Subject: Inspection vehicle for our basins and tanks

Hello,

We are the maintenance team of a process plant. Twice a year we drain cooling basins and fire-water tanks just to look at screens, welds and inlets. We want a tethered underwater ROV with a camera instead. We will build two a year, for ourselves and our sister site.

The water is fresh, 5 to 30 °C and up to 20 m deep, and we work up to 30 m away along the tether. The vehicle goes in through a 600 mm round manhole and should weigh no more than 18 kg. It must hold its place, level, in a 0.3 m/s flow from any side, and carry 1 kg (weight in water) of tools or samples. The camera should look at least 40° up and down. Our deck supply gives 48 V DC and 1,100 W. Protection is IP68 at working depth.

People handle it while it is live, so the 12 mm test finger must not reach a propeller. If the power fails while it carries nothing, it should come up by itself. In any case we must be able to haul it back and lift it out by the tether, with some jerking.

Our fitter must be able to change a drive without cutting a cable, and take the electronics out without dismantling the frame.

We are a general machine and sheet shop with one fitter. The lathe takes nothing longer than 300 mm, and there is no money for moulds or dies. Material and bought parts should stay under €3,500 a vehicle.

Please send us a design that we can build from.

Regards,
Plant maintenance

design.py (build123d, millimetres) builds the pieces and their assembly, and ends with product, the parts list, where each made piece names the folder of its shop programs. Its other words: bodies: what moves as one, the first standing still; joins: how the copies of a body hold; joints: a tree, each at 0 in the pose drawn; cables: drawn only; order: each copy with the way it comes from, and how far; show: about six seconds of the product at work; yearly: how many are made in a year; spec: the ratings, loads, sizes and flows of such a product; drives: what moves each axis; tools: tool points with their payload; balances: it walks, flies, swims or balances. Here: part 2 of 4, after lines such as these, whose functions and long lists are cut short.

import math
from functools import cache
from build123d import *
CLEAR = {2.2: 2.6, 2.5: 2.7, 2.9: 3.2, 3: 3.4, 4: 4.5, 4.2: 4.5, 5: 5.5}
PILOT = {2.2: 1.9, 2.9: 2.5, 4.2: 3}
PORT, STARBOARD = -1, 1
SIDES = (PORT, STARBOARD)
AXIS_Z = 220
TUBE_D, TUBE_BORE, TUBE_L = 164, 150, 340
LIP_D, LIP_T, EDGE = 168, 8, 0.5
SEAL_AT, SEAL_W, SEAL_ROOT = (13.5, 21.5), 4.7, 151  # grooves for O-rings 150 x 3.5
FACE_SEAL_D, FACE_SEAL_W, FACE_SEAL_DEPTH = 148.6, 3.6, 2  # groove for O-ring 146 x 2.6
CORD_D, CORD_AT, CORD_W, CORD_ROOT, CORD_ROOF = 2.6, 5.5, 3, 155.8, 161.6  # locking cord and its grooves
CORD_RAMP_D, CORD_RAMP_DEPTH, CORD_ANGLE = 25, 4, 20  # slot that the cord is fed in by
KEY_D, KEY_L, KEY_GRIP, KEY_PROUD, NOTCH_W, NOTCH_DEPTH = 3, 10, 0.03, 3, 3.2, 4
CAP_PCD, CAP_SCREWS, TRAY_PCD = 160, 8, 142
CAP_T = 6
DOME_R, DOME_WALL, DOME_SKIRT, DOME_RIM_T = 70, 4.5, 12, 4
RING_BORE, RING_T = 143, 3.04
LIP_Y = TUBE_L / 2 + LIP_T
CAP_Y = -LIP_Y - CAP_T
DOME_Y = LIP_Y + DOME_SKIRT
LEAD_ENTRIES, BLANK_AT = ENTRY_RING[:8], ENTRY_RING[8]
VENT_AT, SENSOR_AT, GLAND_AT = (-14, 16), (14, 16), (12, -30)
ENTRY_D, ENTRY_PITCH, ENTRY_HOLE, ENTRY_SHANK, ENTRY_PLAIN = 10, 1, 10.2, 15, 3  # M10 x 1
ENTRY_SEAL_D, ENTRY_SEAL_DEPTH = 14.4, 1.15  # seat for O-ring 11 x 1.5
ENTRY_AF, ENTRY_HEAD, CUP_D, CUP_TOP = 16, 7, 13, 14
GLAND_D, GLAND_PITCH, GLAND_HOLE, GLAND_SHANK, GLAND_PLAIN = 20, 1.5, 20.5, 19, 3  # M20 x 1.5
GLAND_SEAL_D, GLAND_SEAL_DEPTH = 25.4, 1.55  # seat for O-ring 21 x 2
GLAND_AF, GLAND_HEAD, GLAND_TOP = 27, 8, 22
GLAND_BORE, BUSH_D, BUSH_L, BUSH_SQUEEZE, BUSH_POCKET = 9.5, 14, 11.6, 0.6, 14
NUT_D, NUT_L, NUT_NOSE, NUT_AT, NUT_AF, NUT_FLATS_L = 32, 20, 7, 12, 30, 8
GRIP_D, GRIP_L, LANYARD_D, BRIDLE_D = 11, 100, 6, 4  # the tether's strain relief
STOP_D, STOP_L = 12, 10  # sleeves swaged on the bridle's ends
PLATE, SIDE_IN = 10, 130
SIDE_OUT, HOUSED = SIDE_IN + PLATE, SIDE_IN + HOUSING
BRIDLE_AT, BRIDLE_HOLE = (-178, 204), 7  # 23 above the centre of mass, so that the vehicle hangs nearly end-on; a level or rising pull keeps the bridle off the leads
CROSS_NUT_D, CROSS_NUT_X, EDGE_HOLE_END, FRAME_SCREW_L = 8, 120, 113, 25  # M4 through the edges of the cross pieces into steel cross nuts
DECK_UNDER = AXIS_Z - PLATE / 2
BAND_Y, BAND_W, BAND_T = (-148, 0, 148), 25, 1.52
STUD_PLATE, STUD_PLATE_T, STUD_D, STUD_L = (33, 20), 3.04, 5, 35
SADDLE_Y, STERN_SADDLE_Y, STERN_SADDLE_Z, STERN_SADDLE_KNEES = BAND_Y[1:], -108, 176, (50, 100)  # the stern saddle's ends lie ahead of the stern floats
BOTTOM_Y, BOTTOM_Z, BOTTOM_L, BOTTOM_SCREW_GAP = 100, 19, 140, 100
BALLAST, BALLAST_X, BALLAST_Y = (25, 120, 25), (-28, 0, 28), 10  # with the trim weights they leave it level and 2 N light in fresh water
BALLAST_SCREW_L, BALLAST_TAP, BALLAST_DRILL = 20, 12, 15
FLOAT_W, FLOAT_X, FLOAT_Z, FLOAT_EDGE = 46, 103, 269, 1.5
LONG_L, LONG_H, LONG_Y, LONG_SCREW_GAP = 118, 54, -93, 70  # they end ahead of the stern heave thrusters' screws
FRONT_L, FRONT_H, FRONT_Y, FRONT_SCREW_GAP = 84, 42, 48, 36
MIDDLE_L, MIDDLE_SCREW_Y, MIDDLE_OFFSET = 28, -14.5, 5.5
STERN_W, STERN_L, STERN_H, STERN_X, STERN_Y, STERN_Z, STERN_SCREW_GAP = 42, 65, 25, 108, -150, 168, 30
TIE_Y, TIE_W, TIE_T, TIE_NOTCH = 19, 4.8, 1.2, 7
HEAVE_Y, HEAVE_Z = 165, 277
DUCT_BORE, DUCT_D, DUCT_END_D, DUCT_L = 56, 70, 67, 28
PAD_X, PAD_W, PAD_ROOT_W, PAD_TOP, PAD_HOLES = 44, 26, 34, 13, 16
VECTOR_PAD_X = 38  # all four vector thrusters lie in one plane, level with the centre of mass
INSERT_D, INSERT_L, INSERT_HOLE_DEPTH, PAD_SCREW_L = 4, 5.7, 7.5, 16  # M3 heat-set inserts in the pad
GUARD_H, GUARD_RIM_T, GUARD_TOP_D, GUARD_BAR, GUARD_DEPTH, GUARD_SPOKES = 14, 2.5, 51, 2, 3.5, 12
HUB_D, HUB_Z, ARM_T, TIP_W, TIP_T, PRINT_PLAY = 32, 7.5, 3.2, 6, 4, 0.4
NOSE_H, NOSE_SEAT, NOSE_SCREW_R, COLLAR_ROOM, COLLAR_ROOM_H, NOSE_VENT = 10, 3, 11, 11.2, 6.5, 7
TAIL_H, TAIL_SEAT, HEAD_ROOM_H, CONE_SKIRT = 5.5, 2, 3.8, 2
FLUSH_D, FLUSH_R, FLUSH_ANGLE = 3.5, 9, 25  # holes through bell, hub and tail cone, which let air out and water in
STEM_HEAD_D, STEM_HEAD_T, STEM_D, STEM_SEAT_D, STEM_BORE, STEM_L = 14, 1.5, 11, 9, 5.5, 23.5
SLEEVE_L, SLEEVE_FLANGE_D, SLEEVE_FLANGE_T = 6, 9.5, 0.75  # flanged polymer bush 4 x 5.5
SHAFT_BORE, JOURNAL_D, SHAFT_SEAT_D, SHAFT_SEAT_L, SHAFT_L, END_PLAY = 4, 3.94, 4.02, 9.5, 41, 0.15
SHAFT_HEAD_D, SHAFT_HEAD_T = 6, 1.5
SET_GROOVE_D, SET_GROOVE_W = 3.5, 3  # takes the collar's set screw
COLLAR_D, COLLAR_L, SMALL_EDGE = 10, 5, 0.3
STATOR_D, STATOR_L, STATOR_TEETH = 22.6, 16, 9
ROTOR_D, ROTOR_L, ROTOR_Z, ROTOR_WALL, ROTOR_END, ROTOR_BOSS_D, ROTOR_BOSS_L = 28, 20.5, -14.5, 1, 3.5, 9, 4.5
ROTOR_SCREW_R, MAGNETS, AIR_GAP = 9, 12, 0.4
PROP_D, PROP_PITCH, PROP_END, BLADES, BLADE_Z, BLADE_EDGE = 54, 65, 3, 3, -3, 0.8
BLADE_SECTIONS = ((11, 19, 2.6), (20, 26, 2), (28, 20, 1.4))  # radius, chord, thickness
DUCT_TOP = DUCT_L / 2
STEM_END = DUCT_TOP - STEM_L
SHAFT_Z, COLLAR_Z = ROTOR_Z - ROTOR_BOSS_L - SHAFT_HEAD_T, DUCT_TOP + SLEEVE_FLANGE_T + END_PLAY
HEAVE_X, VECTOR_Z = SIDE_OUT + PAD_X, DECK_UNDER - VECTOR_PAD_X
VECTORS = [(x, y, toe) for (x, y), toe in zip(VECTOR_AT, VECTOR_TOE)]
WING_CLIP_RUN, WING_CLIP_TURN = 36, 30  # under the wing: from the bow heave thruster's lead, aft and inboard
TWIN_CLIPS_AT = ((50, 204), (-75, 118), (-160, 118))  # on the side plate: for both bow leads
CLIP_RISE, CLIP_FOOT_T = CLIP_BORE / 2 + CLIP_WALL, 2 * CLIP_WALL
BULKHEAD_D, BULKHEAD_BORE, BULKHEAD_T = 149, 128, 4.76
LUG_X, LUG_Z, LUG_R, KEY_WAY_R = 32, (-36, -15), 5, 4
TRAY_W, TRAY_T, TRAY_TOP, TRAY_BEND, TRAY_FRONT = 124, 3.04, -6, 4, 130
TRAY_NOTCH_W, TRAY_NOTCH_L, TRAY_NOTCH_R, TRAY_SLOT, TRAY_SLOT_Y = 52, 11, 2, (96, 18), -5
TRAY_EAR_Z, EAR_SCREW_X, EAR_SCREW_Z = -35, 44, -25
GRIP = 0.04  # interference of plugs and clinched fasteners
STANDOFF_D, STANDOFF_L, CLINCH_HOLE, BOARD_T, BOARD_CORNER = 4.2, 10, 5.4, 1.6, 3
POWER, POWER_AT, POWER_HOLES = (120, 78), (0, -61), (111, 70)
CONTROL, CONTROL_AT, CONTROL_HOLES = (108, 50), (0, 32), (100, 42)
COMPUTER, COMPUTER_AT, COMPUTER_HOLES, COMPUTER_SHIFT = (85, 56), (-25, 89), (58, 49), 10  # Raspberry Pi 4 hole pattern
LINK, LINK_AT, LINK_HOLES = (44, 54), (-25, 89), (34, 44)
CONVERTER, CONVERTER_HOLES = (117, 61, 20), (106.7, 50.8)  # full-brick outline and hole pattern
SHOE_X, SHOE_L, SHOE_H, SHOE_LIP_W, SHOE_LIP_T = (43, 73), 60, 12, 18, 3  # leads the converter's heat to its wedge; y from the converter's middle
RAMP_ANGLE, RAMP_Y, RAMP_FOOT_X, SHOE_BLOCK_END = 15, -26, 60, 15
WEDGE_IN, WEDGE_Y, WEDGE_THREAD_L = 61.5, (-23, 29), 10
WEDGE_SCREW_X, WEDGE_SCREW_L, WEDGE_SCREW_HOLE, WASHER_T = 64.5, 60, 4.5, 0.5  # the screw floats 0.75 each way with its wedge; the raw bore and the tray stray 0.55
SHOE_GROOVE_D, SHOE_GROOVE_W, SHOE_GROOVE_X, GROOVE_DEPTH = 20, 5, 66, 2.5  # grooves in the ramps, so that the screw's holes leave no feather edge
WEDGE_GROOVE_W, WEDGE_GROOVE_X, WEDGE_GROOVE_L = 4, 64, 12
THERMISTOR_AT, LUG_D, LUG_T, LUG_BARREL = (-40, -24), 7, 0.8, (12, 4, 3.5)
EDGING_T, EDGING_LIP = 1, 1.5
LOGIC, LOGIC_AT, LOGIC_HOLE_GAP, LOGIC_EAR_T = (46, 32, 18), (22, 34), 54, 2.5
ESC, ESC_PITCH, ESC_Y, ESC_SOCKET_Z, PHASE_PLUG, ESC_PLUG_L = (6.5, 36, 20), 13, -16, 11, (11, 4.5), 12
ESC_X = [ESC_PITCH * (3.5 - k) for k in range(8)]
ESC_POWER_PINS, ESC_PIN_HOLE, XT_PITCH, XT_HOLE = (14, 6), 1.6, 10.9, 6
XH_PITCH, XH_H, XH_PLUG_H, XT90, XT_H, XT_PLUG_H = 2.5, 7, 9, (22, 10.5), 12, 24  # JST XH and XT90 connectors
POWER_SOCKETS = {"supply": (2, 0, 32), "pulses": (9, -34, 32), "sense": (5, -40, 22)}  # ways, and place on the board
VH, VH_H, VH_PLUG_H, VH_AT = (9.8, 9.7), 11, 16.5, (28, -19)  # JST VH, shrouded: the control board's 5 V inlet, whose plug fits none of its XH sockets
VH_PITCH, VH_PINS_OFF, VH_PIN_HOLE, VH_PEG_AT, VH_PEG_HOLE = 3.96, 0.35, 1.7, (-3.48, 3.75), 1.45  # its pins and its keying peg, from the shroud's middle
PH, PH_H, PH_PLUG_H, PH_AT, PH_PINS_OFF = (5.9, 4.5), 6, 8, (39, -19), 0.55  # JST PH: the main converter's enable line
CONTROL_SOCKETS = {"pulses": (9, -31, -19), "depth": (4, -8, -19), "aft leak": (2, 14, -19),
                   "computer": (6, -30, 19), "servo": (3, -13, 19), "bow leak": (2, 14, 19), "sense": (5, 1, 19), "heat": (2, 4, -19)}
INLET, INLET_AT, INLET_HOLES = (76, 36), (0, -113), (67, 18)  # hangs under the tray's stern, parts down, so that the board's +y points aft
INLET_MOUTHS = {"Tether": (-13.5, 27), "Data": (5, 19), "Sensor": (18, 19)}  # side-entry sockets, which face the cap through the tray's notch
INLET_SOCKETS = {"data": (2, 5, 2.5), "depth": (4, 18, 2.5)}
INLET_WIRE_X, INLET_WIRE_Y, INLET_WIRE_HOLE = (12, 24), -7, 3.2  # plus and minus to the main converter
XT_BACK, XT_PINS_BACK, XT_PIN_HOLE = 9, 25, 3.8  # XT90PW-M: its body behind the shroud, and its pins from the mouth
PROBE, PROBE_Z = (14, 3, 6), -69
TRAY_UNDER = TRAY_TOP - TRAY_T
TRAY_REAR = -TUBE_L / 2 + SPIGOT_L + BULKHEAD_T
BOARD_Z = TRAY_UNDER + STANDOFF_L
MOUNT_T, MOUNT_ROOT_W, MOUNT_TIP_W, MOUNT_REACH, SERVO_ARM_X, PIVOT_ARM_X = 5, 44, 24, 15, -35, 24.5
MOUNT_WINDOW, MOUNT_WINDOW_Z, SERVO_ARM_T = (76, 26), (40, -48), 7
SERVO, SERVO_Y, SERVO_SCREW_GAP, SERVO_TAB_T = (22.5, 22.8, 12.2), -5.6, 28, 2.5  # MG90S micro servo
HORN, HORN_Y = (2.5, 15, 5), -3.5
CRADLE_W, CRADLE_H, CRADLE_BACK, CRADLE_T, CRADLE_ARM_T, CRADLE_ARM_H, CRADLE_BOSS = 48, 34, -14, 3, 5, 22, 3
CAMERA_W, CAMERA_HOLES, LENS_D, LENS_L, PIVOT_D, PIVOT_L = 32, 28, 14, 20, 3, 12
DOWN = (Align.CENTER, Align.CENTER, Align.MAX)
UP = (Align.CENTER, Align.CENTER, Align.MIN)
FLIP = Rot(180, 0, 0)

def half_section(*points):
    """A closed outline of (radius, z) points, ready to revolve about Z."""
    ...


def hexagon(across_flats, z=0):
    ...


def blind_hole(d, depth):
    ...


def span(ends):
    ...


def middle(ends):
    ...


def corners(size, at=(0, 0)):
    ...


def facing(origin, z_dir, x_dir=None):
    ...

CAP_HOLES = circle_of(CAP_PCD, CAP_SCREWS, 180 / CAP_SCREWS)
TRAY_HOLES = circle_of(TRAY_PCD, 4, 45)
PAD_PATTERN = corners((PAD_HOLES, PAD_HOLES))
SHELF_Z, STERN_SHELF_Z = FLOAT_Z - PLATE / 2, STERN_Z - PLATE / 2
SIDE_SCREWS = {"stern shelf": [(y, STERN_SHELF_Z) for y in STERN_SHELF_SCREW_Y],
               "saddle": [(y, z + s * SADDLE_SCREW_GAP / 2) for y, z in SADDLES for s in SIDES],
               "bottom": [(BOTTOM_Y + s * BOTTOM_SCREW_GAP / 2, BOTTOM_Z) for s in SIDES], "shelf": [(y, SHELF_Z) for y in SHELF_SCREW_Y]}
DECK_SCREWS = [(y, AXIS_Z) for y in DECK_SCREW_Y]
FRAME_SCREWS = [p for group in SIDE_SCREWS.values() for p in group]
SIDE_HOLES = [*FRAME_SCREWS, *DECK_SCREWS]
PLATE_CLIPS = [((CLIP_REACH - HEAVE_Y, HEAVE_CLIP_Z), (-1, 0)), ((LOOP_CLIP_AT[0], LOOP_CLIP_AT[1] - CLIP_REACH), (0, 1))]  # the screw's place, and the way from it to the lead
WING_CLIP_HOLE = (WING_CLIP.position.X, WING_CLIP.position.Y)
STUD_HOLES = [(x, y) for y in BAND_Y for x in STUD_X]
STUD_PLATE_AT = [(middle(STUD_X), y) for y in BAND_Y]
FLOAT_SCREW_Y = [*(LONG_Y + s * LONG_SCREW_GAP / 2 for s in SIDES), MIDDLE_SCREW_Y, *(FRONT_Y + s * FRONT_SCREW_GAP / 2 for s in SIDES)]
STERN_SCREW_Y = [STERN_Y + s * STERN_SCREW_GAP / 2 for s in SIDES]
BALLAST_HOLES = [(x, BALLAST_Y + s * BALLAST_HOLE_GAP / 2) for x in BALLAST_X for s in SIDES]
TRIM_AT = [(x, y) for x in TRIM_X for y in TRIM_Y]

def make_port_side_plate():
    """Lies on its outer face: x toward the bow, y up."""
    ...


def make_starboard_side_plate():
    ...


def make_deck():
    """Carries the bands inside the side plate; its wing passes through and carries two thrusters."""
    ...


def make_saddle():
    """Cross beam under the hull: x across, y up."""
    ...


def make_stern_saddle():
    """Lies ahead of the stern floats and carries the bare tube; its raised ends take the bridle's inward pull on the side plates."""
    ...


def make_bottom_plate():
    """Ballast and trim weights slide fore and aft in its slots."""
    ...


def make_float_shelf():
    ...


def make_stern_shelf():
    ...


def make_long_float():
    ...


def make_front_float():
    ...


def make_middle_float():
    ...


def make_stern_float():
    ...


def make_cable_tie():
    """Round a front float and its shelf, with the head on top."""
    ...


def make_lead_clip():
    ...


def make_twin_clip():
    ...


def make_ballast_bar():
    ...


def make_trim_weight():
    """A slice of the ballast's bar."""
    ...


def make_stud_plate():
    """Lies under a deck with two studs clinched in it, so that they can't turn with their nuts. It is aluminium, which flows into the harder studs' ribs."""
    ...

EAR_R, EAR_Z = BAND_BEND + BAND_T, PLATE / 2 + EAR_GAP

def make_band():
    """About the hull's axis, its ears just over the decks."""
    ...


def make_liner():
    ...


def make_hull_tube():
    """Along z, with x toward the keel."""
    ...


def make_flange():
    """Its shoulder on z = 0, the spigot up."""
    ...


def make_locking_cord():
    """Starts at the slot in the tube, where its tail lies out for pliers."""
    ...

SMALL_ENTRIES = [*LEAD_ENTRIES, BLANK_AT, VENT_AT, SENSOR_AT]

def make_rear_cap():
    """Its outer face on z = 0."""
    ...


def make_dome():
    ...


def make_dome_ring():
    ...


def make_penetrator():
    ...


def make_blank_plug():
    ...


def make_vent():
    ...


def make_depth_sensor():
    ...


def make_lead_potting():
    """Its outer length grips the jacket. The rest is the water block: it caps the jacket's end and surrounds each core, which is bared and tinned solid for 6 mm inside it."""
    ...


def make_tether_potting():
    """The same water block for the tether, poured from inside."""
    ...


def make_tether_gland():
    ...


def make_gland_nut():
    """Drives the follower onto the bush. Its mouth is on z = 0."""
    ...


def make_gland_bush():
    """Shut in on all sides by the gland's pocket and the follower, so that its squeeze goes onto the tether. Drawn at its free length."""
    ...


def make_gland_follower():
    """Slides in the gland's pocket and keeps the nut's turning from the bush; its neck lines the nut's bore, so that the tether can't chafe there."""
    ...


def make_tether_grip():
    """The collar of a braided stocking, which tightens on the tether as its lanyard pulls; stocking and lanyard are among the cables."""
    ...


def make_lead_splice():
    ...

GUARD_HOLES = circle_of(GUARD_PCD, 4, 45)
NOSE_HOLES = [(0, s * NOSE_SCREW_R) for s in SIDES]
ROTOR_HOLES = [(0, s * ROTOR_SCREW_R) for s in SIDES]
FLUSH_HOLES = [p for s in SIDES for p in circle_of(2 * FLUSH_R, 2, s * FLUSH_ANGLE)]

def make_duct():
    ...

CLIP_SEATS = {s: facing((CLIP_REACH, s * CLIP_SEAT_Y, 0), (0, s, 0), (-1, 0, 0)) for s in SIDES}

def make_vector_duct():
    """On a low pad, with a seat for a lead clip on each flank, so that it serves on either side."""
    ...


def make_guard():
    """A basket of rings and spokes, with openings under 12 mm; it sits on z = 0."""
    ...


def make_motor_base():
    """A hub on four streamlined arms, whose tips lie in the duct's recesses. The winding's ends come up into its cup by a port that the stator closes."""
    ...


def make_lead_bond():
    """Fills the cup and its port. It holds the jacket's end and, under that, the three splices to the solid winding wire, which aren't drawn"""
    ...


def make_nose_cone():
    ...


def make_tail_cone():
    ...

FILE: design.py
@cache
def make_right_propeller():
    """Its hub fits over the rotor's bell."""
    end = ROTOR_Z - PROP_END
    with BuildPart() as blade:
        for r, chord, thick in BLADE_SECTIONS:
            lean = math.degrees(math.atan2(PROP_PITCH, 2 * math.pi * r))
            with BuildSketch(Plane(Pos(r, 0, BLADE_Z) * Rot(lean, 0, 0) * Plane.YZ.location)):
                with BuildLine():
                    Polyline((-chord / 2, BLADE_EDGE / 2), (-chord / 2, -BLADE_EDGE / 2), (chord / 2, -BLADE_EDGE / 2), (chord / 2, BLADE_EDGE / 2))
                    ThreePointArc((chord / 2, BLADE_EDGE / 2), (0, thick - BLADE_EDGE / 2), (-chord / 2, BLADE_EDGE / 2))
                make_face()
        loft()
        Cylinder(PROP_D / 2, DUCT_L, rotation=(0, 0, 180), mode=Mode.INTERSECT)
    with BuildPart() as propeller:
        with Locations((0, 0, end)):
            Cylinder(HUB_D / 2, PROP_END + ROTOR_L, rotation=(0, 0, 180), align=UP)
        with PolarLocations(0, BLADES):
            add(blade.part)
        r, top = (ROTOR_D + PRINT_PLAY) / 2, ROTOR_Z + ROTOR_L
        revolve(half_section((0, ROTOR_Z), (r, ROTOR_Z), (r, top - EDGE), (r + EDGE, top), (0, top)), Axis.Z, mode=Mode.SUBTRACT)
        Hole((ROTOR_BOSS_D + PRINT_PLAY) / 2)
        with Locations(*ROTOR_HOLES):
            Hole(CLEAR[3] / 2)
        with Locations(*FLUSH_HOLES):
            Hole(FLUSH_D / 2)
    return propeller.part


def make_left_propeller():
    with BuildPart() as propeller:
        add(make_right_propeller())
        mirror(about=Plane.XZ, mode=Mode.REPLACE)
    return propeller.part


# The stem's outline as (radius, z), from the free end to the chuck
STEM_OUTLINE = [(STEM_SEAT_D / 2 - SMALL_EDGE, STEM_END), (STEM_SEAT_D / 2, STEM_END + SMALL_EDGE), (STEM_SEAT_D / 2, STEM_END + STATOR_L),
                (STEM_D / 2, STEM_END + STATOR_L), (STEM_D / 2, DUCT_TOP - STEM_HEAD_T), (STEM_HEAD_D / 2, DUCT_TOP - STEM_HEAD_T), (STEM_HEAD_D / 2, DUCT_TOP)]


def make_stem():
    bore = STEM_BORE / 2
    with BuildPart() as stem:
        revolve(half_section(*STEM_OUTLINE, (bore + SMALL_EDGE, DUCT_TOP), (bore, DUCT_TOP - SMALL_EDGE), (bore, STEM_END + SMALL_EDGE), (bore + SMALL_EDGE, STEM_END)), Axis.Z)
    return stem.part


def make_sleeve():
    """A flanged polymer bush that runs in water or dry. 19 N on its flange at 4000 rpm is a PV of 0.5 MPa m/s, against 1.3 rated."""
    bore, seat, flange = SHAFT_BORE / 2, (STEM_BORE + GRIP) / 2, SLEEVE_FLANGE_D / 2
    with BuildPart() as sleeve:
        revolve(half_section((bore, -SLEEVE_L), (seat - SMALL_EDGE, -SLEEVE_L), (seat, 2 * SMALL_EDGE - SLEEVE_L), (seat, 0), (flange, 0), (flange, SLEEVE_FLANGE_T), (bore, SLEEVE_FLANGE_T)), Axis.Z)
    return sleeve.part


SET_GROOVE_Z = COLLAR_Z + (COLLAR_L - SET_GROOVE_W) / 2 - SHAFT_Z


def make_shaft():
    """Pressed into the loose rotor on the bench, up to its head, which also carries the thrust astern."""
    head, seat, journal, root = SHAFT_HEAD_D / 2, SHAFT_SEAT_D / 2, JOURNAL_D / 2, SET_GROOVE_D / 2
    with BuildPart() as shaft:
        revolve(half_section((0, 0), (head, 0), (head, SHAFT_HEAD_T), (seat, SHAFT_HEAD_T), (seat, SHAFT_SEAT_L - EDGE), (journal, SHAFT_SEAT_L),
                             (journal, SHAFT_L - SMALL_EDGE), (journal - SMALL_EDGE, SHAFT_L), (0, SHAFT_L)), Axis.Z)
        revolve(half_section((root, SET_GROOVE_Z), (head, SET_GROOVE_Z), (head, SET_GROOVE_Z + SET_GROOVE_W), (root, SET_GROOVE_Z + SET_GROOVE_W)), Axis.Z, mode=Mode.SUBTRACT)
    return shaft.part


def make_collar():
    with BuildPart() as collar:
        Cylinder(COLLAR_D / 2, COLLAR_L, rotation=(0, 0, 180), align=UP)
        chamfer(collar.edges().sort_by(Axis.Z)[-1], SMALL_EDGE)
        Hole(SHAFT_BORE / 2)
        with Locations(facing((COLLAR_D / 2, 0, COLLAR_L / 2), (1, 0, 0))):
            blind_hole(3, COLLAR_D / 2)
    return collar.part


def make_stator():
    """Nine wound teeth, potted."""
    with BuildPart() as stator:
        with BuildSketch(Plane.XY.offset(STEM_END)):
            Circle(STATOR_D / 2)
            Circle(STEM_SEAT_D / 2 + 0.04, mode=Mode.SUBTRACT)
            with PolarLocations(STATOR_D / 2, STATOR_TEETH, 180 / STATOR_TEETH):
                Rectangle(9, 1, mode=Mode.SUBTRACT)
        extrude(amount=STATOR_L)
    return stator.part


def make_rotor():
    """A vented steel bell lined with magnets; its boss takes the shaft and centres the propeller."""
    r, inner, boss = ROTOR_D / 2, ROTOR_D / 2 - ROTOR_WALL, ROTOR_BOSS_D / 2
    end, floor, thrust, top = ROTOR_Z - ROTOR_BOSS_L, ROTOR_Z + ROTOR_END, STEM_END - SLEEVE_FLANGE_T - END_PLAY, ROTOR_Z + ROTOR_L
    with BuildPart() as rotor:
        revolve(half_section((SHAFT_BORE / 2, end + SMALL_EDGE), (SHAFT_BORE / 2 + SMALL_EDGE, end), (boss, end), (boss, ROTOR_Z), (r, ROTOR_Z), (r, top), (inner, top),
                             (inner, floor), (boss, floor), (boss, thrust), (SHAFT_BORE / 2, thrust)), Axis.Z)
        with Locations((0, 0, top - EDGE)), PolarLocations(STATOR_D / 2 + AIR_GAP, MAGNETS):
            Box(1.4, 5, STATOR_L - 2, align=(Align.MIN, Align.CENTER, Align.MAX))
        with Locations(*((x, y, floor) for x, y in ROTOR_HOLES)):
            blind_hole(3, ROTOR_END)
        with Locations(*((x, y, floor) for x, y in FLUSH_HOLES)):
            blind_hole(FLUSH_D, ROTOR_END)
    return rotor.part


# ======== Electronics
EAR_HOLES = [(s * EAR_SCREW_X, EAR_SCREW_Z) for s in SIDES]
BOARD_POSTS = [*corners(POWER_HOLES, POWER_AT), *corners(CONTROL_HOLES, CONTROL_AT)]
COMPUTER_POSTS, LINK_POSTS = corners(COMPUTER_HOLES, COMPUTER_AT), corners(LINK_HOLES, LINK_AT)
INLET_POSTS, CONVERTER_SCREWS = corners(INLET_HOLES, INLET_AT), corners(CONVERTER_HOLES, POWER_AT)
LOGIC_SCREWS = [(LOGIC_AT[0] + s * LOGIC_HOLE_GAP / 2, LOGIC_AT[1]) for s in SIDES]


def make_rear_bulkhead():
    """A ring on the rear flange, with two lugs for the tray and two notches that pass a key to the wedges' screws: x across, y up."""
    with BuildPart() as bulkhead:
        with BuildSketch():
            Circle(BULKHEAD_D / 2)
            Circle(BULKHEAD_BORE / 2, mode=Mode.SUBTRACT)
            with Locations(*((s * (LUG_X + BULKHEAD_D / 4), middle(LUG_Z)) for s in SIDES)):
                RectangleRounded(BULKHEAD_D / 2, span(LUG_Z), LUG_R)
            Circle(BULKHEAD_D / 2, mode=Mode.INTERSECT)
            with GridLocations(2 * WEDGE_SCREW_X, 0, 2, 1):
                Circle(KEY_WAY_R, mode=Mode.SUBTRACT)
        extrude(amount=BULKHEAD_T)
        with Locations(*TRAY_HOLES):
            Hole(CLEAR[3] / 2)
        with Locations(*EAR_HOLES):
            Hole(CLEAR[4] / 2)
    return bulkhead.part


def make_tray():
    """Carries the boards and spreads the converters' heat; two ears bend down at each end."""
    ends = (TRAY_REAR, TRAY_FRONT)
    with BuildPart() as tray:
        with BuildSketch(Plane.YZ):
            with Locations((middle(ends), TRAY_TOP - TRAY_W / 2)):
                RectangleRounded(span(ends), TRAY_W, TRAY_BEND + TRAY_T)
                RectangleRounded(span(ends) - 2 * TRAY_T, TRAY_W - 2 * TRAY_T, TRAY_BEND, mode=Mode.SUBTRACT)
        extrude(amount=TRAY_W / 2, both=True)
        split(bisect_by=Plane.XY.offset(TRAY_EAR_Z))
        with BuildSketch():
            with Locations(*((0, y) for y in ends)):
                RectangleRounded(TRAY_NOTCH_W, 2 * TRAY_NOTCH_L, TRAY_NOTCH_R)
            with Locations((0, TRAY_SLOT_Y)):
                SlotOverall(*TRAY_SLOT)
        extrude(amount=TRAY_EAR_Z, mode=Mode.SUBTRACT)
        for d, places in ((STANDOFF_D, BOARD_POSTS + INLET_POSTS + COMPUTER_POSTS + LINK_POSTS), (CLEAR[3], CONVERTER_SCREWS), (3, [*LOGIC_SCREWS, THERMISTOR_AT])):
            with Locations(*places):
                Hole(d / 2)
        with Locations(*(facing((x, 0, z), (0, 1, 0)) for x, z in EAR_HOLES)):
            Hole(CLINCH_HOLE / 2)
    return tray.part


SHOE_HOLES = [(x, y) for x, y in corners(CONVERTER_HOLES) if x > 0]
RAMP_SLOPE = math.tan(math.radians(RAMP_ANGLE))


def ramp_at(x):
    return x, RAMP_Y + (SHOE_X[1] - x) / RAMP_SLOPE


def on_ramp(x):
    """A place on the ramp, its x pointing from the shoe into the wedge."""
    return Pos(ramp_at(x)) * Rot(0, 0, RAMP_ANGLE)


SHOE_GROOVE = on_ramp(SHOE_GROOVE_X) * Pos(SHOE_GROOVE_D / 2 - GROOVE_DEPTH, 0)


@cache
def make_starboard_heat_shoe():
    """Its lip is clamped on the tray, in thermal paste, by the converter's screws. It stays clear of the tube; its wedge rides on the ramp."""
    (inner, outer), end = SHOE_X, SHOE_L / 2
    with BuildPart() as shoe:
        with BuildSketch():
            Polygon((inner, -end), (outer, -end), ramp_at(outer), ramp_at(RAMP_FOOT_X), (RAMP_FOOT_X, end), (inner, end), align=None)
        extrude(amount=SHOE_H / 2, both=True)
        with BuildSketch(Plane.XY.offset(SHOE_LIP_T - SHOE_H / 2)):
            Polygon((inner, -end), (inner + SHOE_LIP_W, -end), (inner + SHOE_LIP_W, SHOE_BLOCK_END), (outer, SHOE_BLOCK_END), (outer, end), (inner, end), align=None)
        extrude(amount=SHOE_H, mode=Mode.SUBTRACT)
        with Locations(*SHOE_HOLES):
            Hole(CLEAR[3] / 2)
        with Locations(facing((WEDGE_SCREW_X, -end, 0), (0, -1, 0))):
            blind_hole(WEDGE_SCREW_HOLE, SHOE_L)
        with Locations(SHOE_GROOVE):
            Cylinder(SHOE_GROOVE_D / 2, SHOE_GROOVE_W, mode=Mode.SUBTRACT)
    return shoe.part


def make_port_heat_shoe():
    with BuildPart() as shoe:
        add(make_starboard_heat_shoe())
        mirror(about=Plane.YZ, mode=Mode.REPLACE)
    return shoe.part


def make_heat_wedge():
    """Slides in clear of the tube. Its screw then draws it aft up the shoe's pasted ramp, until its back bears dry on the bore with about 800 N."""
    bore, (aft, fore) = TUBE_BORE / 2, WEDGE_Y
    with BuildPart() as wedge:
        with BuildSketch(Plane.XZ.offset(-aft)):
            Circle(bore)
            with Locations((WEDGE_IN, 0)):
                Rectangle(bore, SHOE_H, align=(Align.MIN, Align.CENTER), mode=Mode.INTERSECT)
        extrude(amount=aft - fore)
        with BuildSketch():
            Polygon(ramp_at(bore), ramp_at(RAMP_FOOT_X), (RAMP_FOOT_X, ramp_at(bore)[1]), align=None)
        extrude(amount=SHOE_H, both=True, mode=Mode.SUBTRACT)
        with Locations(facing((WEDGE_SCREW_X, aft, 0), (0, -1, 0))):
            blind_hole(CLEAR[3], span(WEDGE_Y) - WEDGE_THREAD_L)
            blind_hole(3, span(WEDGE_Y))
        with BuildSketch(Plane(on_ramp(WEDGE_GROOVE_X) * Plane.YZ.location)):
            SlotOverall(WEDGE_GROOVE_L, WEDGE_GROOVE_W)
        extrude(amount=GROOVE_DEPTH, mode=Mode.SUBTRACT)
    return wedge.part


def make_thermistor():
    """In a ring lug, which lies on z = 0."""
    with BuildPart() as lug:
        Cylinder(LUG_D / 2, LUG_T, align=UP)
        Box(LUG_D, LUG_BARREL[1], LUG_T, align=(Align.MIN, Align.CENTER, Align.MIN))
        with Locations((LUG_D / 2 + 1, 0)):
            Box(*LUG_BARREL, align=(Align.MIN, Align.CENTER, Align.MIN))
        Hole(CLEAR[3] / 2)
    return lug.part


def make_slot_grommet():
    """Lines the tray's cable slot; the sheet lies on z = 0."""
    grown = lambda by: (TRAY_SLOT[0] + 2 * by, TRAY_SLOT[1] + 2 * by)
    with BuildPart() as grommet:
        for z, height, by in ((-EDGING_T, EDGING_T, EDGING_LIP), (0, TRAY_T, 0), (TRAY_T, EDGING_T, EDGING_LIP)):
            with BuildSketch(Plane.XY.offset(z)):
                SlotOverall(*grown(by))
                SlotOverall(*grown(-EDGING_T), mode=Mode.SUBTRACT)
            extrude(amount=height)
    return grommet.part


def bare_board(size, holes, hole_d, shift=0):
    with BuildPart() as board:
        with BuildSketch():
            with Locations((shift, 0)):
                RectangleRounded(*size, BOARD_CORNER)
        extrude(amount=BOARD_T)
        with Locations(*corners(holes)):
            Hole(hole_d / 2)
    return board.part


def make_power_board():
    with BuildPart() as board:
        add(bare_board(POWER, POWER_HOLES, 3.2))
        with Locations(POWER_SOCKETS["supply"][1:]), GridLocations(XT_PITCH, 0, 2, 1):
            Hole(XT_HOLE / 2)
        with Locations(*((x, ESC_Y + y) for x in ESC_X for y in ESC_POWER_PINS)):
            Hole(ESC_PIN_HOLE / 2)
    return board.part


def make_inlet_board():
    """Takes the cap's three plugs, and carries the 48 V rail's bulk capacitors and surge clamp, 50 mm of wire from the main converter."""
    x, mouth = INLET_MOUTHS["Tether"]
    with BuildPart() as board:
        add(bare_board(INLET, INLET_HOLES, 3.2))
        with Locations((x, mouth - XT_PINS_BACK)), GridLocations(XT_PITCH, 0, 2, 1):
            Hole(XT_PIN_HOLE / 2)
        with Locations(*((x, INLET_WIRE_Y) for x in INLET_WIRE_X)):
            Hole(INLET_WIRE_HOLE / 2)
    return board.part


def make_control_board():
    with BuildPart() as board:
        add(bare_board(CONTROL, CONTROL_HOLES, 3.2))
        with Locations(VH_AT):
            with Locations((0, VH_PINS_OFF)), GridLocations(VH_PITCH, 0, 2, 1):
                Hole(VH_PIN_HOLE / 2)
            with Locations(VH_PEG_AT):
                Hole(VH_PEG_HOLE / 2)
    return board.part


def make_computer():
    with BuildPart() as computer:
        add(bare_board(COMPUTER, COMPUTER_HOLES, CLEAR[2.5], COMPUTER_SHIFT))
        for at, size in (((44, 18), (21, 16, 13.5)), ((46, -1), (17, 13, 15.5)), ((46, -19), (17, 13, 15.5)),  # network and USB sockets
                         ((0, -24.5), (51, 5, 8.5)), ((-3, 4), (15, 15, 7)), ((14, 4), (10, 15, 1))):  # header, processor with its sink, memory
            with Locations((*at, BOARD_T)):
                Box(*size, align=UP)
    return computer.part


def make_link_module():
    with BuildPart() as link:
        add(bare_board(LINK, LINK_HOLES, CLEAR[2.5]))
        for at, size in (((12, 0), (21, 16, 13.5)), ((0, 23), (21, 8, 10)), ((-11, 0), (14, 22, 5))):  # network socket, terminals, modem
            with Locations((*at, BOARD_T)):
                Box(*size, align=UP)
    return link.part


def make_main_converter():
    """Its base plate on z = 0; terminals along both long sides."""
    w, length, h = CONVERTER
    with BuildPart() as converter:
        Box(w, length, 12.7, align=DOWN)
        fillet(converter.edges().filter_by(Axis.Z), BOARD_CORNER)
        with GridLocations(0, length - 12, 1, 2):
            Box(w - 30, 12, h, align=DOWN)
        with Locations(*corners(CONVERTER_HOLES)):
            blind_hole(3, 8)
    return converter.part


def make_logic_converter():
    with BuildPart() as converter:
        Box(*LOGIC, align=DOWN)
        fillet(converter.edges().filter_by(Axis.Z), 2)
        with BuildSketch():
            SlotCenterToCenter(LOGIC_HOLE_GAP, 10)
        extrude(amount=-LOGIC_EAR_T)
        with GridLocations(LOGIC_HOLE_GAP, 0, 2, 1):
            Hole(CLEAR[3] / 2)
    return converter.part


def make_motor_controller():
    """A card that stands on the power board, its three-pole socket aft."""
    with BuildPart() as card:
        Box(*ESC, align=UP)
        with Locations((0, -ESC[1] / 2, ESC_SOCKET_Z)):
            Box(ESC[0], 12, 13)
        extrude(facing((0, -ESC[1] / 2 - 1, ESC_SOCKET_Z), (0, -1, 0), (0, 0, -1)) * keyed_outline(*PHASE_PLUG), ESC_PLUG_L, mode=Mode.SUBTRACT)
    return card.part


def make_phase_plug():
    with BuildPart() as plug:
        extrude(facing((0, 0, 0), (0, -1, 0), (0, 0, -1)) * keyed_outline(PHASE_PLUG[0], PHASE_PLUG[1] + GRIP), ESC_PLUG_L)
    return plug.part


def keyed_outline(w, h):
    """A plug's section, with two corners cut off so that it goes in one way only."""
    with BuildSketch() as outline:
        Rectangle(w, h)
        chamfer(outline.vertices().group_by(Axis.X)[0], h / 4)
    return outline.sketch


def make_socket(w, h, height):
    with BuildPart() as socket:
        Box(w, h, height, align=UP)
        extrude(Pos(0, 0, height) * keyed_outline(w - 1.6, h - 1.6), 2 - height, mode=Mode.SUBTRACT)
    return socket.part


def make_tether_socket():
    with BuildPart() as socket:
        add(make_socket(*XT90, XT_H))
        Box(*XT90, XT_BACK, align=DOWN)
    return socket.part


def make_plug(w, h, top):
    with BuildPart() as plug:
        extrude(Pos(0, 0, 2) * keyed_outline(w - 1.6 + GRIP, h - 1.6), top - 2)
    return plug.part


def xh(ways):
    return (ways + 1) * XH_PITCH, 5.8


def make_leak_probe():
    with BuildPart() as probe:
        Box(*PROBE)
    return probe.part


# ======== Camera tilt
SERVO_HOLES = [SERVO_Y + s * SERVO_SCREW_GAP / 2 for s in SIDES]
CAMERA_Y = CRADLE_BACK + CRADLE_T + CRADLE_BOSS


def make_camera_bulkhead():
    """Steadies the tray's front in the tube; two arms reach to the dome's centre. About the tilt axis."""
    back = TRAY_FRONT - DOME_Y
    with BuildPart() as bulkhead:
        with BuildSketch(Plane.XZ.offset(-back)):
            Circle(BULKHEAD_D / 2)
            with Locations(*((0, z) for z in MOUNT_WINDOW_Z)):
                SlotOverall(*MOUNT_WINDOW, mode=Mode.SUBTRACT)
            with Locations(*EAR_HOLES):
                Circle(CLEAR[4] / 2, mode=Mode.SUBTRACT)
        extrude(amount=-MOUNT_T)
        chamfer(bulkhead.edges().filter_by(GeomType.CIRCLE).sort_by(SortBy.RADIUS)[-2:], 0.8)
        for x, thick in ((SERVO_ARM_X, SERVO_ARM_T), (PIVOT_ARM_X, MOUNT_T)):
            with BuildSketch(Plane.YZ.offset(x)) as arm:
                Polygon((back + MOUNT_T, -MOUNT_ROOT_W / 2), (MOUNT_REACH, -MOUNT_TIP_W / 2), (MOUNT_REACH, MOUNT_TIP_W / 2), (back + MOUNT_T, MOUNT_ROOT_W / 2), align=None)
                fillet(arm.vertices().group_by(Axis.X)[-1], 6)
                if x == PIVOT_ARM_X:
                    Circle((PIVOT_D + PRINT_PLAY) / 2, mode=Mode.SUBTRACT)
                else:
                    with Locations((SERVO_Y, 0)):
                        Rectangle(SERVO[1] + PRINT_PLAY, SERVO[2] + PRINT_PLAY, mode=Mode.SUBTRACT)
                    with Locations(*((y, 0) for y in SERVO_HOLES)):
                        Circle(PILOT[2.2] / 2, mode=Mode.SUBTRACT)
            extrude(amount=thick)
    return bulkhead.part


def make_camera_cradle():
    with BuildPart() as cradle:
        with Locations((0, CRADLE_BACK + CRADLE_T / 2, 0)):
            Box(CRADLE_W, CRADLE_T, CRADLE_H)
        for x in (-CRADLE_W / 2, CRADLE_W / 2 - CRADLE_ARM_T):
            with BuildSketch(Plane.YZ.offset(x)):
                Circle(CRADLE_ARM_H / 2)
                Rectangle(-CRADLE_BACK, CRADLE_ARM_H, align=(Align.MAX, Align.CENTER))
            extrude(amount=CRADLE_ARM_T)
        with Locations(*(facing((x, CAMERA_Y, z), (0, 1, 0)) for x, z in corners((CAMERA_HOLES, CAMERA_HOLES)))):
            Cylinder(2.5, CRADLE_BOSS, align=DOWN)
            blind_hole(PILOT[2.2], CRADLE_BOSS + CRADLE_T)
        with Locations(facing((0, CAMERA_Y, 0), (0, 1, 0))):
            Hole(5)
        with Locations(((HORN[0] - CRADLE_W) / 2, HORN_Y, 0)):
            Box(HORN[0], HORN[1] + PRINT_PLAY / 2, HORN[2] + PRINT_PLAY / 2, mode=Mode.SUBTRACT)
        with Locations(facing((CRADLE_W / 2, 0, 0), (1, 0, 0))):
            blind_hole(PIVOT_D + PRINT_PLAY / 2, CRADLE_ARM_T)
    return cradle.part


def make_camera():
    with BuildPart() as camera:
        add(bare_board((CAMERA_W, CAMERA_W), (CAMERA_HOLES, CAMERA_HOLES), 2.3))
        Box(LENS_D + 2, LENS_D + 2, 6, align=UP)
        Cylinder(LENS_D / 2, LENS_L, align=UP)
        with Locations((0, 0, LENS_L)):
            blind_hole(LENS_D - 4, 1)
    return camera.part


SERVO_FACE = SERVO_ARM_X + 4


def make_tilt_servo():
    with BuildPart() as servo:
        with Locations((SERVO_FACE - SERVO[0] / 2, SERVO_Y, 0)):
            Box(*SERVO)
        with Locations((SERVO_ARM_X - SERVO_TAB_T / 2, SERVO_Y, 0)):
            Box(SERVO_TAB_T, SERVO_SCREW_GAP + 4.4, SERVO[2])
        with Locations(facing((SERVO_FACE, 0, 0), (1, 0, 0))):
            Cylinder(5.7, 4, align=UP)
        with Locations(facing((SERVO_FACE + 4, 0, 0), (1, 0, 0))):
            blind_hole(4.9, 6)
        with Locations(*(facing((SERVO_ARM_X, y, 0), (1, 0, 0)) for y in SERVO_HOLES)):
            blind_hole(2.4, SERVO_TAB_T)
    return servo.part


def make_servo_horn():
    with BuildPart() as horn:
        with Locations(((HORN[0] - CRADLE_W) / 2, HORN_Y, 0)):
            Box(*HORN)
        with Locations(facing((-CRADLE_W / 2, 0, 0), (1, 0, 0))):
            Cylinder(3.5, 2.9, align=DOWN)
            Cylinder(2.4, 8.9, align=DOWN)
    return horn.part


# ======== Standard parts
def make_button_screw(d, length):
    """ISO 7380."""
    head, high, key = {2.5: (4.7, 1.4, 1.5), 3: (5.7, 1.65, 2), 4: (7.6, 2.2, 2.5), 5: (9.5, 2.75, 3)}[d]
    with BuildPart() as screw:
        revolve(half_section((0, -length), (0.38 * d, -length), (d / 2, 0.12 * d - length), (d / 2, 0), (head / 2, 0), (head / 2, 0.15 * high),
                             (0.42 * head, 0.6 * high), (0.66 * key, high), (0, high)), Axis.Z)
        extrude(hexagon(key, high), -0.6 * high, mode=Mode.SUBTRACT)
    return screw.part


def make_flanged_screw(length):
    """ISO 7380-2, M4."""
    with BuildPart() as screw:
        add(make_button_screw(4, length))
        Cylinder(9.4 / 2, 0.8, align=UP)
    return screw.part


def make_cross_nut():
    """A steel dowel along z, tapped M4 along x, with a slot to line it up by."""
    with BuildPart() as nut:
        Cylinder(CROSS_NUT_D / 2, PLATE, rotation=(0, 0, 90))
        with Locations(Rot(0, 90, 0)):
            Hole(4 / 2)
        with Locations((0, 0, PLATE / 2)):
            Box(CROSS_NUT_D, 1.2, 1.2, align=DOWN, mode=Mode.SUBTRACT)
    return nut.part


def make_cap_screw(length):
    """ISO 4762, M3."""
    with BuildPart() as screw:
        revolve(half_section((0, -length), (1.15, -length), (1.5, 0.36 - length), (1.5, 0), (2.75, 0), (2.75, 2.7), (2.5, 3), (0, 3)), Axis.Z)
        extrude(hexagon(2.5, 3), -1.6, mode=Mode.SUBTRACT)
    return screw.part


def make_tapping_screw(d, length):
    head, high = 1.9 * d, 0.83 * d
    with BuildPart() as screw:
        revolve(half_section((0, -length), (0.1 * d, -length), (d / 2, 0.8 * d - length), (d / 2, 0), (head / 2, 0), (head / 2, 0.55 * high), (head / 3, high), (0, high)), Axis.Z)
        with Locations((0, 0, high)), PolarLocations(0, 2, 0, 180):
            Box(d, d / 4, high / 2, align=DOWN, mode=Mode.SUBTRACT)
    return screw.part


def make_set_screw():
    """ISO 4026, M3 x 3."""
    with BuildPart() as screw:
        revolve(half_section((0, -3), (1.15, -3), (1.5, -2.64), (1.5, 0), (0, 0)), Axis.Z)
        extrude(hexagon(1.5), -1.2, mode=Mode.SUBTRACT)
    return screw.part


def make_nut(d, across_flats, height, collar=0):
    with BuildPart() as nut:
        extrude(hexagon(across_flats), height)
        if collar:
            Cylinder(across_flats / 2 - 0.3, height + collar, align=UP)
        Hole(d / 2)
    return nut.part


def make_ring(bore, outside, height):
    """A washer or a standoff."""
    with BuildPart() as ring:
        Cylinder(outside / 2, height, align=UP)
        Hole(bore / 2)
    return ring.part


def make_insert():
    with BuildPart() as insert:
        Cylinder(INSERT_D / 2, INSERT_L, align=DOWN)
        Hole(3 / 2)
    return insert.part


def make_clinch_nut():
    with BuildPart() as nut:
        Cylinder(7.9 / 2, 2, align=UP)
        Cylinder((CLINCH_HOLE + GRIP) / 2, 0.9, align=DOWN)
        Hole(4 / 2)
    return nut.part


def make_clinch_stud():
    with BuildPart() as stud:
        Cylinder(STUD_D / 2, STUD_L, align=UP)
        chamfer(stud.edges().sort_by(Axis.Z)[-1], 0.6)
        Cylinder((STUD_D + GRIP) / 2, STUD_PLATE_T, align=UP)
    return stud.part


def make_pin(d, length):
    """ISO 2338."""
    with BuildPart() as pin:
        Cylinder(d / 2, length, align=UP)
        chamfer(pin.edges().filter_by(GeomType.CIRCLE), SMALL_EDGE)
    return pin.part


def make_o_ring(bore, cord):
    with BuildPart() as ring:
        Torus((bore + cord) / 2, cord / 2)
    return ring.part


# ======== Places
DUCTS = {}  # port four, then starboard four; the heave units have their noses down
for s, side in zip(SIDES, ("port", "starboard")):
    DUCTS[f"{side} bow heave"] = facing((s * HEAVE_X, HEAVE_Y, HEAVE_Z), (0, 0, -1), (-s, 0, 0))
    DUCTS[f"{side} stern heave"] = facing((s * HEAVE_X, -HEAVE_Y, HEAVE_Z), (0, 0, -1), (-s, 0, 0))
    for end, (x, y, toe) in zip(("bow", "stern"), VECTORS):
        DUCTS[f"{side} {end} vector"] = facing((s * x, y, VECTOR_Z), (-s * math.sin(math.radians(toe)), math.cos(math.radians(toe)), 0), (0, 0, 1))

HEAVE_UNITS, VECTOR_UNITS, STERN_VECTORS = (0, 1, 4, 5), (2, 3, 6, 7), {3: PORT, 7: STARBOARD}
# A motor's lead leaves toward the pad; the stern vector motors are turned a quarter in their ducts, so that theirs leave outboard
THRUSTERS = {name: place * Rot(0, 0, 90 * STERN_VECTORS.get(k, 0)) for k, (name, place) in enumerate(DUCTS.items())}
UNITS, MOUNTS = list(THRUSTERS.values()), list(DUCTS.values())
PAD_MOUTHS = [mount * facing((VECTOR_PAD_X if k in VECTOR_UNITS else PAD_X, y, z), (1, 0, 0)) for k, mount in enumerate(MOUNTS) for y, z in PAD_PATTERN]
# Lead clips, a side at a time: on the stern vector duct, under the wing, and two on the side plate
LEAD_CLIPS = [place for k, s in STERN_VECTORS.items() for place in (
    MOUNTS[k] * CLIP_SEATS[s], facing((s * WING_CLIP_HOLE[0], WING_CLIP_HOLE[1], DECK_UNDER), (0, 0, -1), (-s, math.tan(math.radians(WING_CLIP_TURN)), 0)),
    *(facing((s * SIDE_OUT, *at), (s, 0, 0), (0, *way)) for at, way in PLATE_CLIPS))]
TWIN_CLIPS = [facing((s * SIDE_OUT, *at), (s, 0, 0), (0, 0, 1)) for s in SIDES for at in TWIN_CLIPS_AT]
RIGHT_HANDED, LEFT_HANDED = (0, 3, 5, 6), (1, 2, 4, 7)  # neighbours turn against each other
HULL = Pos(0, 0, AXIS_Z)
KEEL = (0, 0, -1)
FLANGES = [facing((0, s * TUBE_L / 2, AXIS_Z), (0, -s, 0), KEEL) for s in SIDES]  # rear, front
CAP = facing((0, CAP_Y, AXIS_Z), (0, -1, 0), (1, 0, 0))
BOW = facing((0, LIP_Y, AXIS_Z), (0, 1, 0), (1, 0, 0))
BULKHEAD = facing((0, TRAY_REAR, AXIS_Z), (0, -1, 0), (1, 0, 0))
GLAND = CAP * Pos(GLAND_AT)
POWER_TOP, CONTROL_TOP = (HULL * Pos(*at, BOARD_Z + BOARD_T) for at in (POWER_AT, CONTROL_AT))
INLET_Z = TRAY_TOP - STANDOFF_L
INLET_TOP = HULL * Pos(*INLET_AT, INLET_Z - BOARD_T) * FLIP
BOARD_SOCKETS = {"Control board-1": (CONTROL_TOP, CONTROL_SOCKETS.values()), "Power board-1": (POWER_TOP, [POWER_SOCKETS["pulses"], POWER_SOCKETS["sense"]]),
                 "Inlet board-1": (INLET_TOP, INLET_SOCKETS.values())}
SOCKETS = [(ways, top * Pos(x, y), board) for board, (top, sockets) in BOARD_SOCKETS.items() for ways, x, y in sockets]
INLETS = {kind: INLET_TOP * facing((INLET_MOUTHS[kind][0], INLET_MOUTHS[kind][1] - depth, size[1] / 2), (0, 1, 0), (1, 0, 0))
          for kind, size, depth in (("Tether", XT90, XT_H), ("Data", xh(2), XH_H), ("Sensor", xh(4), XH_H))}
SUPPLY_SOCKET = POWER_TOP * Pos(POWER_SOCKETS["supply"][1:])
LOGIC_SOCKET, ENABLE_SOCKET = CONTROL_TOP * Pos(VH_AT), CONTROL_TOP * Pos(PH_AT)
SHOES = HULL * Pos(*POWER_AT, TRAY_TOP + SHOE_H / 2)
WEDGE_WASHERS = [SHOES * facing((s * WEDGE_SCREW_X, -SHOE_L / 2, 0), (0, -1, 0)) for s in SIDES]
THERMISTOR = HULL * Pos(*THERMISTOR_AT, TRAY_UNDER) * FLIP
CAMERA_AXIS = Pos(0, DOME_Y, AXIS_Z)
CAMERA = CAMERA_AXIS * facing((0, CAMERA_Y, 0), (0, 1, 0), (1, 0, 0))
SPLICE_AT, SPLICE_WAY = (-217, -110, 130), (1, -3, -4)
GRIP_AT, GRIP_WAY, BRIDLE_APEX = (7, -388, 190), (-2, -6, 6), (-12, -318, 200)
# Each cross nut has its slot where a driver reaches it: toward the bow in the saddles, up in the decks, down in the rest
NUT_SLOTS = {**dict.fromkeys(SIDE_HOLES, KEEL), **dict.fromkeys(SIDE_SCREWS["saddle"], (0, 1, 0)), **dict.fromkeys(DECK_SCREWS, (0, 0, 1))}
CROSS_NUTS = [facing((s * CROSS_NUT_X, y, z), NUT_SLOTS[y, z], (1, 0, 0)) for s in SIDES for y, z in SIDE_HOLES]


def shelf_place(side, z):
    """Decks and shelves are the same both sides: the port one lies upside down."""
    return Pos(0, 0, z) * Rot(0, 90 - 90 * side, 0) * Pos(0, 0, -PLATE / 2)


def in_units(*places):
    return [unit * place for unit in UNITS for place in places]


def saddle_place(y):
    return facing((0, y + PLATE / 2, 0), (0, -1, 0), (1, 0, 0))


def sockets_of(ways):
    return [place for n, place, _ in SOCKETS if n == ways]


def placed(piece, places):
    return [place * piece for place in places]


if __name__ == "__main__":
    assembly = Compound(children=[
        facing((-SIDE_OUT, 0, 0), (1, 0, 0), (0, 1, 0)) * make_port_side_plate(),  # Port side plate-1
        facing((SIDE_OUT, 0, 0), (-1, 0, 0), (0, -1, 0)) * make_starboard_side_plate(),  # Starboard side plate-1
        *placed(make_deck(), [shelf_place(s, AXIS_Z) for s in SIDES]),  # Deck
        *placed(make_saddle(), [saddle_place(y) for y in SADDLE_Y]),  # Saddle
        saddle_place(STERN_SADDLE_Y) * make_stern_saddle(),  # Stern saddle-1
        Pos(0, BOTTOM_Y, BOTTOM_Z - PLATE / 2) * make_bottom_plate(),  # Bottom plate-1
        *placed(make_float_shelf(), [shelf_place(s, SHELF_Z) for s in SIDES]),  # Float shelf
        *placed(make_stern_shelf(), [shelf_place(s, STERN_SHELF_Z) for s in SIDES]),  # Stern shelf
        *placed(make_flanged_screw(FRAME_SCREW_L), [facing((s * SIDE_OUT, y, z), (s, 0, 0)) for s in SIDES for y, z in FRAME_SCREWS]),  # Frame screw
        *placed(make_flanged_screw(FRAME_SCREW_L), [facing((s * SIDE_OUT, y, z), (s, 0, 0)) for s in SIDES for y, z in DECK_SCREWS]),  # Deck screw
        *placed(make_cross_nut(), CROSS_NUTS),  # Cross nut
        *placed(make_ballast_bar(), [Pos(x, BOTTOM_Y + BALLAST_Y, BOTTOM_Z + PLATE / 2) for x in BALLAST_X]),  # Ballast bar
        *placed(make_trim_weight(), [Pos(x, BOTTOM_Y + y, BOTTOM_Z + PLATE / 2) for x, y in TRIM_AT]),  # Trim weight
        *placed(make_flanged_screw(BALLAST_SCREW_L), [Pos(x, BOTTOM_Y + y, BOTTOM_Z - PLATE / 2) * FLIP for x, y in BALLAST_HOLES + TRIM_AT]),  # Ballast screw
        *placed(make_long_float(), [Pos(s * FLOAT_X, LONG_Y, FLOAT_Z) for s in SIDES]),  # Long float
        *placed(make_middle_float(), [Pos(s * FLOAT_X, MIDDLE_SCREW_Y + s * MIDDLE_OFFSET, FLOAT_Z) * Rot(0, 0, 90 + 90 * s) for s in SIDES]),  # Middle float
        *placed(make_front_float(), [Pos(s * FLOAT_X, FRONT_Y, FLOAT_Z) for s in SIDES]),  # Front float
        *placed(make_stern_float(), [Pos(s * STERN_X, STERN_Y, STERN_Z) for s in SIDES]),  # Stern float
        *placed(make_tapping_screw(4.2, 25), [Pos(s * FLOAT_X, y, FLOAT_Z - PLATE) * FLIP for s in SIDES for y in FLOAT_SCREW_Y]
                + [Pos(s * STERN_X, y, STERN_Z - PLATE) * FLIP for s in SIDES for y in STERN_SCREW_Y]),  # Float screw
        *placed(make_cable_tie(), [Pos(s * FLOAT_X, TIE_Y, FLOAT_Z) for s in SIDES]),  # Cable tie
        *placed(make_band(), [Pos(0, y, AXIS_Z) for y in BAND_Y]),  # Band
        *placed(make_liner(), [facing((0, y, AXIS_Z), (0, 1, 0), (1, 0, 0)) for y in BAND_Y]),  # Liner
        *placed(make_stud_plate(), [Pos(s * x, y, DECK_UNDER - STUD_PLATE_T) for s in SIDES for x, y in STUD_PLATE_AT]),  # Stud plate
        *placed(make_tapping_screw(2.9, 9.5), [Pos(s * x, y, DECK_UNDER - STUD_PLATE_T) * FLIP for s in SIDES for x, y in STUD_PLATE_AT]),  # Stud plate screw
        *placed(make_clinch_stud(), [Pos(s * x, y, DECK_UNDER - STUD_PLATE_T) for s in SIDES for x, y in STUD_HOLES]),  # Band stud
        *placed(make_ring(5.3, 10, 1), [Pos(s * x, y, AXIS_Z + EAR_Z + BAND_T) for s in SIDES for x, y in STUD_HOLES]),  # Band washer
        *placed(make_nut(5, 8, 4.7, 1.5), [Pos(s * x, y, AXIS_Z + EAR_Z + BAND_T + 1) for s in SIDES for x, y in STUD_HOLES]),  # Band nut

        facing((0, 0, AXIS_Z), (0, 1, 0), KEEL) * make_hull_tube(),  # Hull tube-1
        *placed(make_flange(), FLANGES),  # Flange
        *placed(make_o_ring(150, 3.5), [f * Pos(0, 0, z + SEAL_W / 2) for f in FLANGES for z in SEAL_AT]),  # Radial seal
        *placed(make_o_ring(146, 2.6), [f * Pos(0, 0, FACE_SEAL_DEPTH / 2 - LIP_T) for f in FLANGES]),  # Face seal
        *placed(make_pin(KEY_D, KEY_L), [f * Pos(CAP_PCD / 2, 0, KEY_PROUD - KEY_L) for f in FLANGES]),  # Key pin
        *placed(make_locking_cord(), [facing((0, s * (TUBE_L / 2 - CORD_AT), AXIS_Z), (0, 1, 0), KEEL) * Rot(0, 0, s * CORD_ANGLE) for s in SIDES]),  # Locking cord
        BOW * make_dome(),  # Dome-1
        BOW * Pos(0, 0, DOME_RIM_T) * make_dome_ring(),  # Dome ring-1
        *placed(make_cap_screw(14), [BOW * Pos(x, y, DOME_RIM_T + RING_T) for x, y in CAP_HOLES]),  # Dome screw
        CAP * make_rear_cap(),  # Rear cap-1
        *placed(make_cap_screw(12), [CAP * Pos(p) for p in CAP_HOLES]),  # Cap screw
        *placed(make_penetrator(), [CAP * Pos(p) for p in LEAD_ENTRIES]),  # Penetrator
        *placed(make_lead_potting(), [CAP * Pos(*p, CUP_TOP) for p in LEAD_ENTRIES]),  # Lead potting
        CAP * Pos(BLANK_AT) * make_blank_plug(),  # Blank plug-1
        CAP * Pos(VENT_AT) * make_vent(),  # Vent-1
        CAP * Pos(SENSOR_AT) * make_depth_sensor(),  # Depth sensor-1
        *placed(make_o_ring(11, 1.5), [CAP * Pos(*p, -ENTRY_SEAL_DEPTH / 2) for p in SMALL_ENTRIES]),  # Entry seal
        *placed(make_nut(ENTRY_D, 16, 5), [CAP * Pos(*p, -CAP_T) * FLIP for p in SMALL_ENTRIES]),  # Entry nut
        GLAND * make_tether_gland(),  # Tether gland-1
        GLAND * Pos(0, 0, -GLAND_SEAL_DEPTH / 2) * make_o_ring(21, 2),  # Gland seal-1
        GLAND * Pos(0, 0, -CAP_T) * FLIP * make_nut(GLAND_D, 30, 10),  # Gland back nut-1
        GLAND * Pos(0, 0, GLAND_TOP - BUSH_POCKET) * make_gland_bush(),  # Gland bush-1
        GLAND * Pos(0, 0, GLAND_TOP - BUSH_POCKET + BUSH_L - BUSH_SQUEEZE) * make_gland_follower(),  # Gland follower-1
        GLAND * Pos(0, 0, NUT_AT) * make_gland_nut(),  # Gland nut-1
        GLAND * Pos(0, 0, -GLAND_SHANK) * FLIP * make_tether_potting(),  # Tether potting-1
        facing(SPLICE_AT, SPLICE_WAY) * make_lead_splice(),  # Lead splice-1
        facing(GRIP_AT, GRIP_WAY) * make_tether_grip(),  # Tether grip-1
        *placed(make_ring(BRIDLE_D, STOP_D, STOP_L), [facing((s * SIDE_OUT, *BRIDLE_AT), (s, 0, 0)) for s in SIDES]),  # Bridle stop
        *placed(make_lead_clip(), LEAD_CLIPS),  # Lead clip
        *placed(make_twin_clip(), TWIN_CLIPS),  # Twin clip
        *placed(make_tapping_screw(2.9, 9.5), [clip * Pos(0, 0, CLIP_FOOT_T) for clip in LEAD_CLIPS + TWIN_CLIPS]),  # Clip screw

        *placed(make_duct(), [MOUNTS[k] for k in HEAVE_UNITS]),  # Duct
        *placed(make_vector_duct(), [MOUNTS[k] for k in VECTOR_UNITS]),  # Vector duct
        *placed(make_insert(), PAD_MOUTHS),  # Pad insert
        *placed(make_cap_screw(PAD_SCREW_L), [mouth * Pos(0, 0, PLATE) for mouth in PAD_MOUTHS]),  # Pad screw
        *placed(make_guard(), in_units(Pos(0, 0, DUCT_TOP), FLIP * Pos(0, 0, DUCT_TOP))),  # Guard
        *placed(make_tapping_screw(2.2, 13), in_units(*(Pos(*p, DUCT_TOP + GUARD_RIM_T) for p in GUARD_HOLES))),  # Arm screw
        *placed(make_tapping_screw(2.2, 9.5), in_units(*(FLIP * Pos(*p, DUCT_TOP + GUARD_RIM_T) for p in GUARD_HOLES))),  # Guard screw
        *placed(make_motor_base(), UNITS),  # Motor base
        *placed(make_stem(), UNITS),  # Stem
        *placed(make_sleeve(), in_units(Pos(0, 0, DUCT_TOP), Pos(0, 0, STEM_END) * FLIP)),  # Sleeve
        *placed(make_stator(), UNITS),  # Stator
        *placed(make_lead_bond(), UNITS),  # Lead bond
        *placed(make_rotor(), UNITS),  # Rotor
        *placed(make_shaft(), in_units(Pos(0, 0, SHAFT_Z))),  # Shaft
        *placed(make_collar(), in_units(Pos(0, 0, COLLAR_Z) * Rot(0, 0, 180))),  # Collar
        *placed(make_set_screw(), in_units(facing((-SET_GROOVE_D / 2 - 3, 0, COLLAR_Z + COLLAR_L / 2), (-1, 0, 0)))),  # Set screw
        *placed(make_nose_cone(), in_units(Pos(0, 0, DUCT_TOP))),  # Nose cone
        *placed(make_tapping_screw(2.2, 9.5), in_units(*(Pos(*p, DUCT_TOP + NOSE_SEAT) for p in NOSE_HOLES))),  # Nose screw
        *placed(make_right_propeller(), [UNITS[k] for k in RIGHT_HANDED]),  # Right propeller
        *placed(make_left_propeller(), [UNITS[k] for k in LEFT_HANDED]),  # Left propeller
        *placed(make_tail_cone(), in_units(Pos(0, 0, ROTOR_Z - PROP_END) * FLIP)),  # Tail cone
        *placed(make_button_screw(3, 8), in_units(*(Pos(*p, ROTOR_Z - PROP_END - TAIL_SEAT) * FLIP for p in ROTOR_HOLES))),  # Propeller screw

        BULKHEAD * make_rear_bulkhead(),  # Rear bulkhead-1
        *placed(make_cap_screw(10), [BULKHEAD * Pos(p) * FLIP for p in TRAY_HOLES]),  # Bulkhead screw
        HULL * make_tray(),  # Tray-1
        *placed(make_clinch_nut(), [HULL * facing((x, y, z), (0, way, 0)) for y, way in ((TRAY_REAR + TRAY_T, 1), (TRAY_FRONT - TRAY_T, -1)) for x, z in EAR_HOLES]),  # Clinch nut
        *placed(make_button_screw(4, 12), [HULL * facing((x, y, z), (0, way, 0)) for y, way in ((TRAY_REAR - BULKHEAD_T, -1), (TRAY_FRONT + MOUNT_T, 1)) for x, z in EAR_HOLES]),  # Tray screw
        *placed(make_ring(3, STANDOFF_D + GRIP, STANDOFF_L), [HULL * Pos(*p, TRAY_UNDER) for p in BOARD_POSTS] + [HULL * Pos(*p, TRAY_TOP) * FLIP for p in INLET_POSTS]),  # Board standoff
        *placed(make_ring(2.5, STANDOFF_D + GRIP, STANDOFF_L), [HULL * Pos(*p, TRAY_UNDER) for p in COMPUTER_POSTS] + [HULL * Pos(*p, TRAY_TOP) * FLIP for p in LINK_POSTS]),  # Module standoff
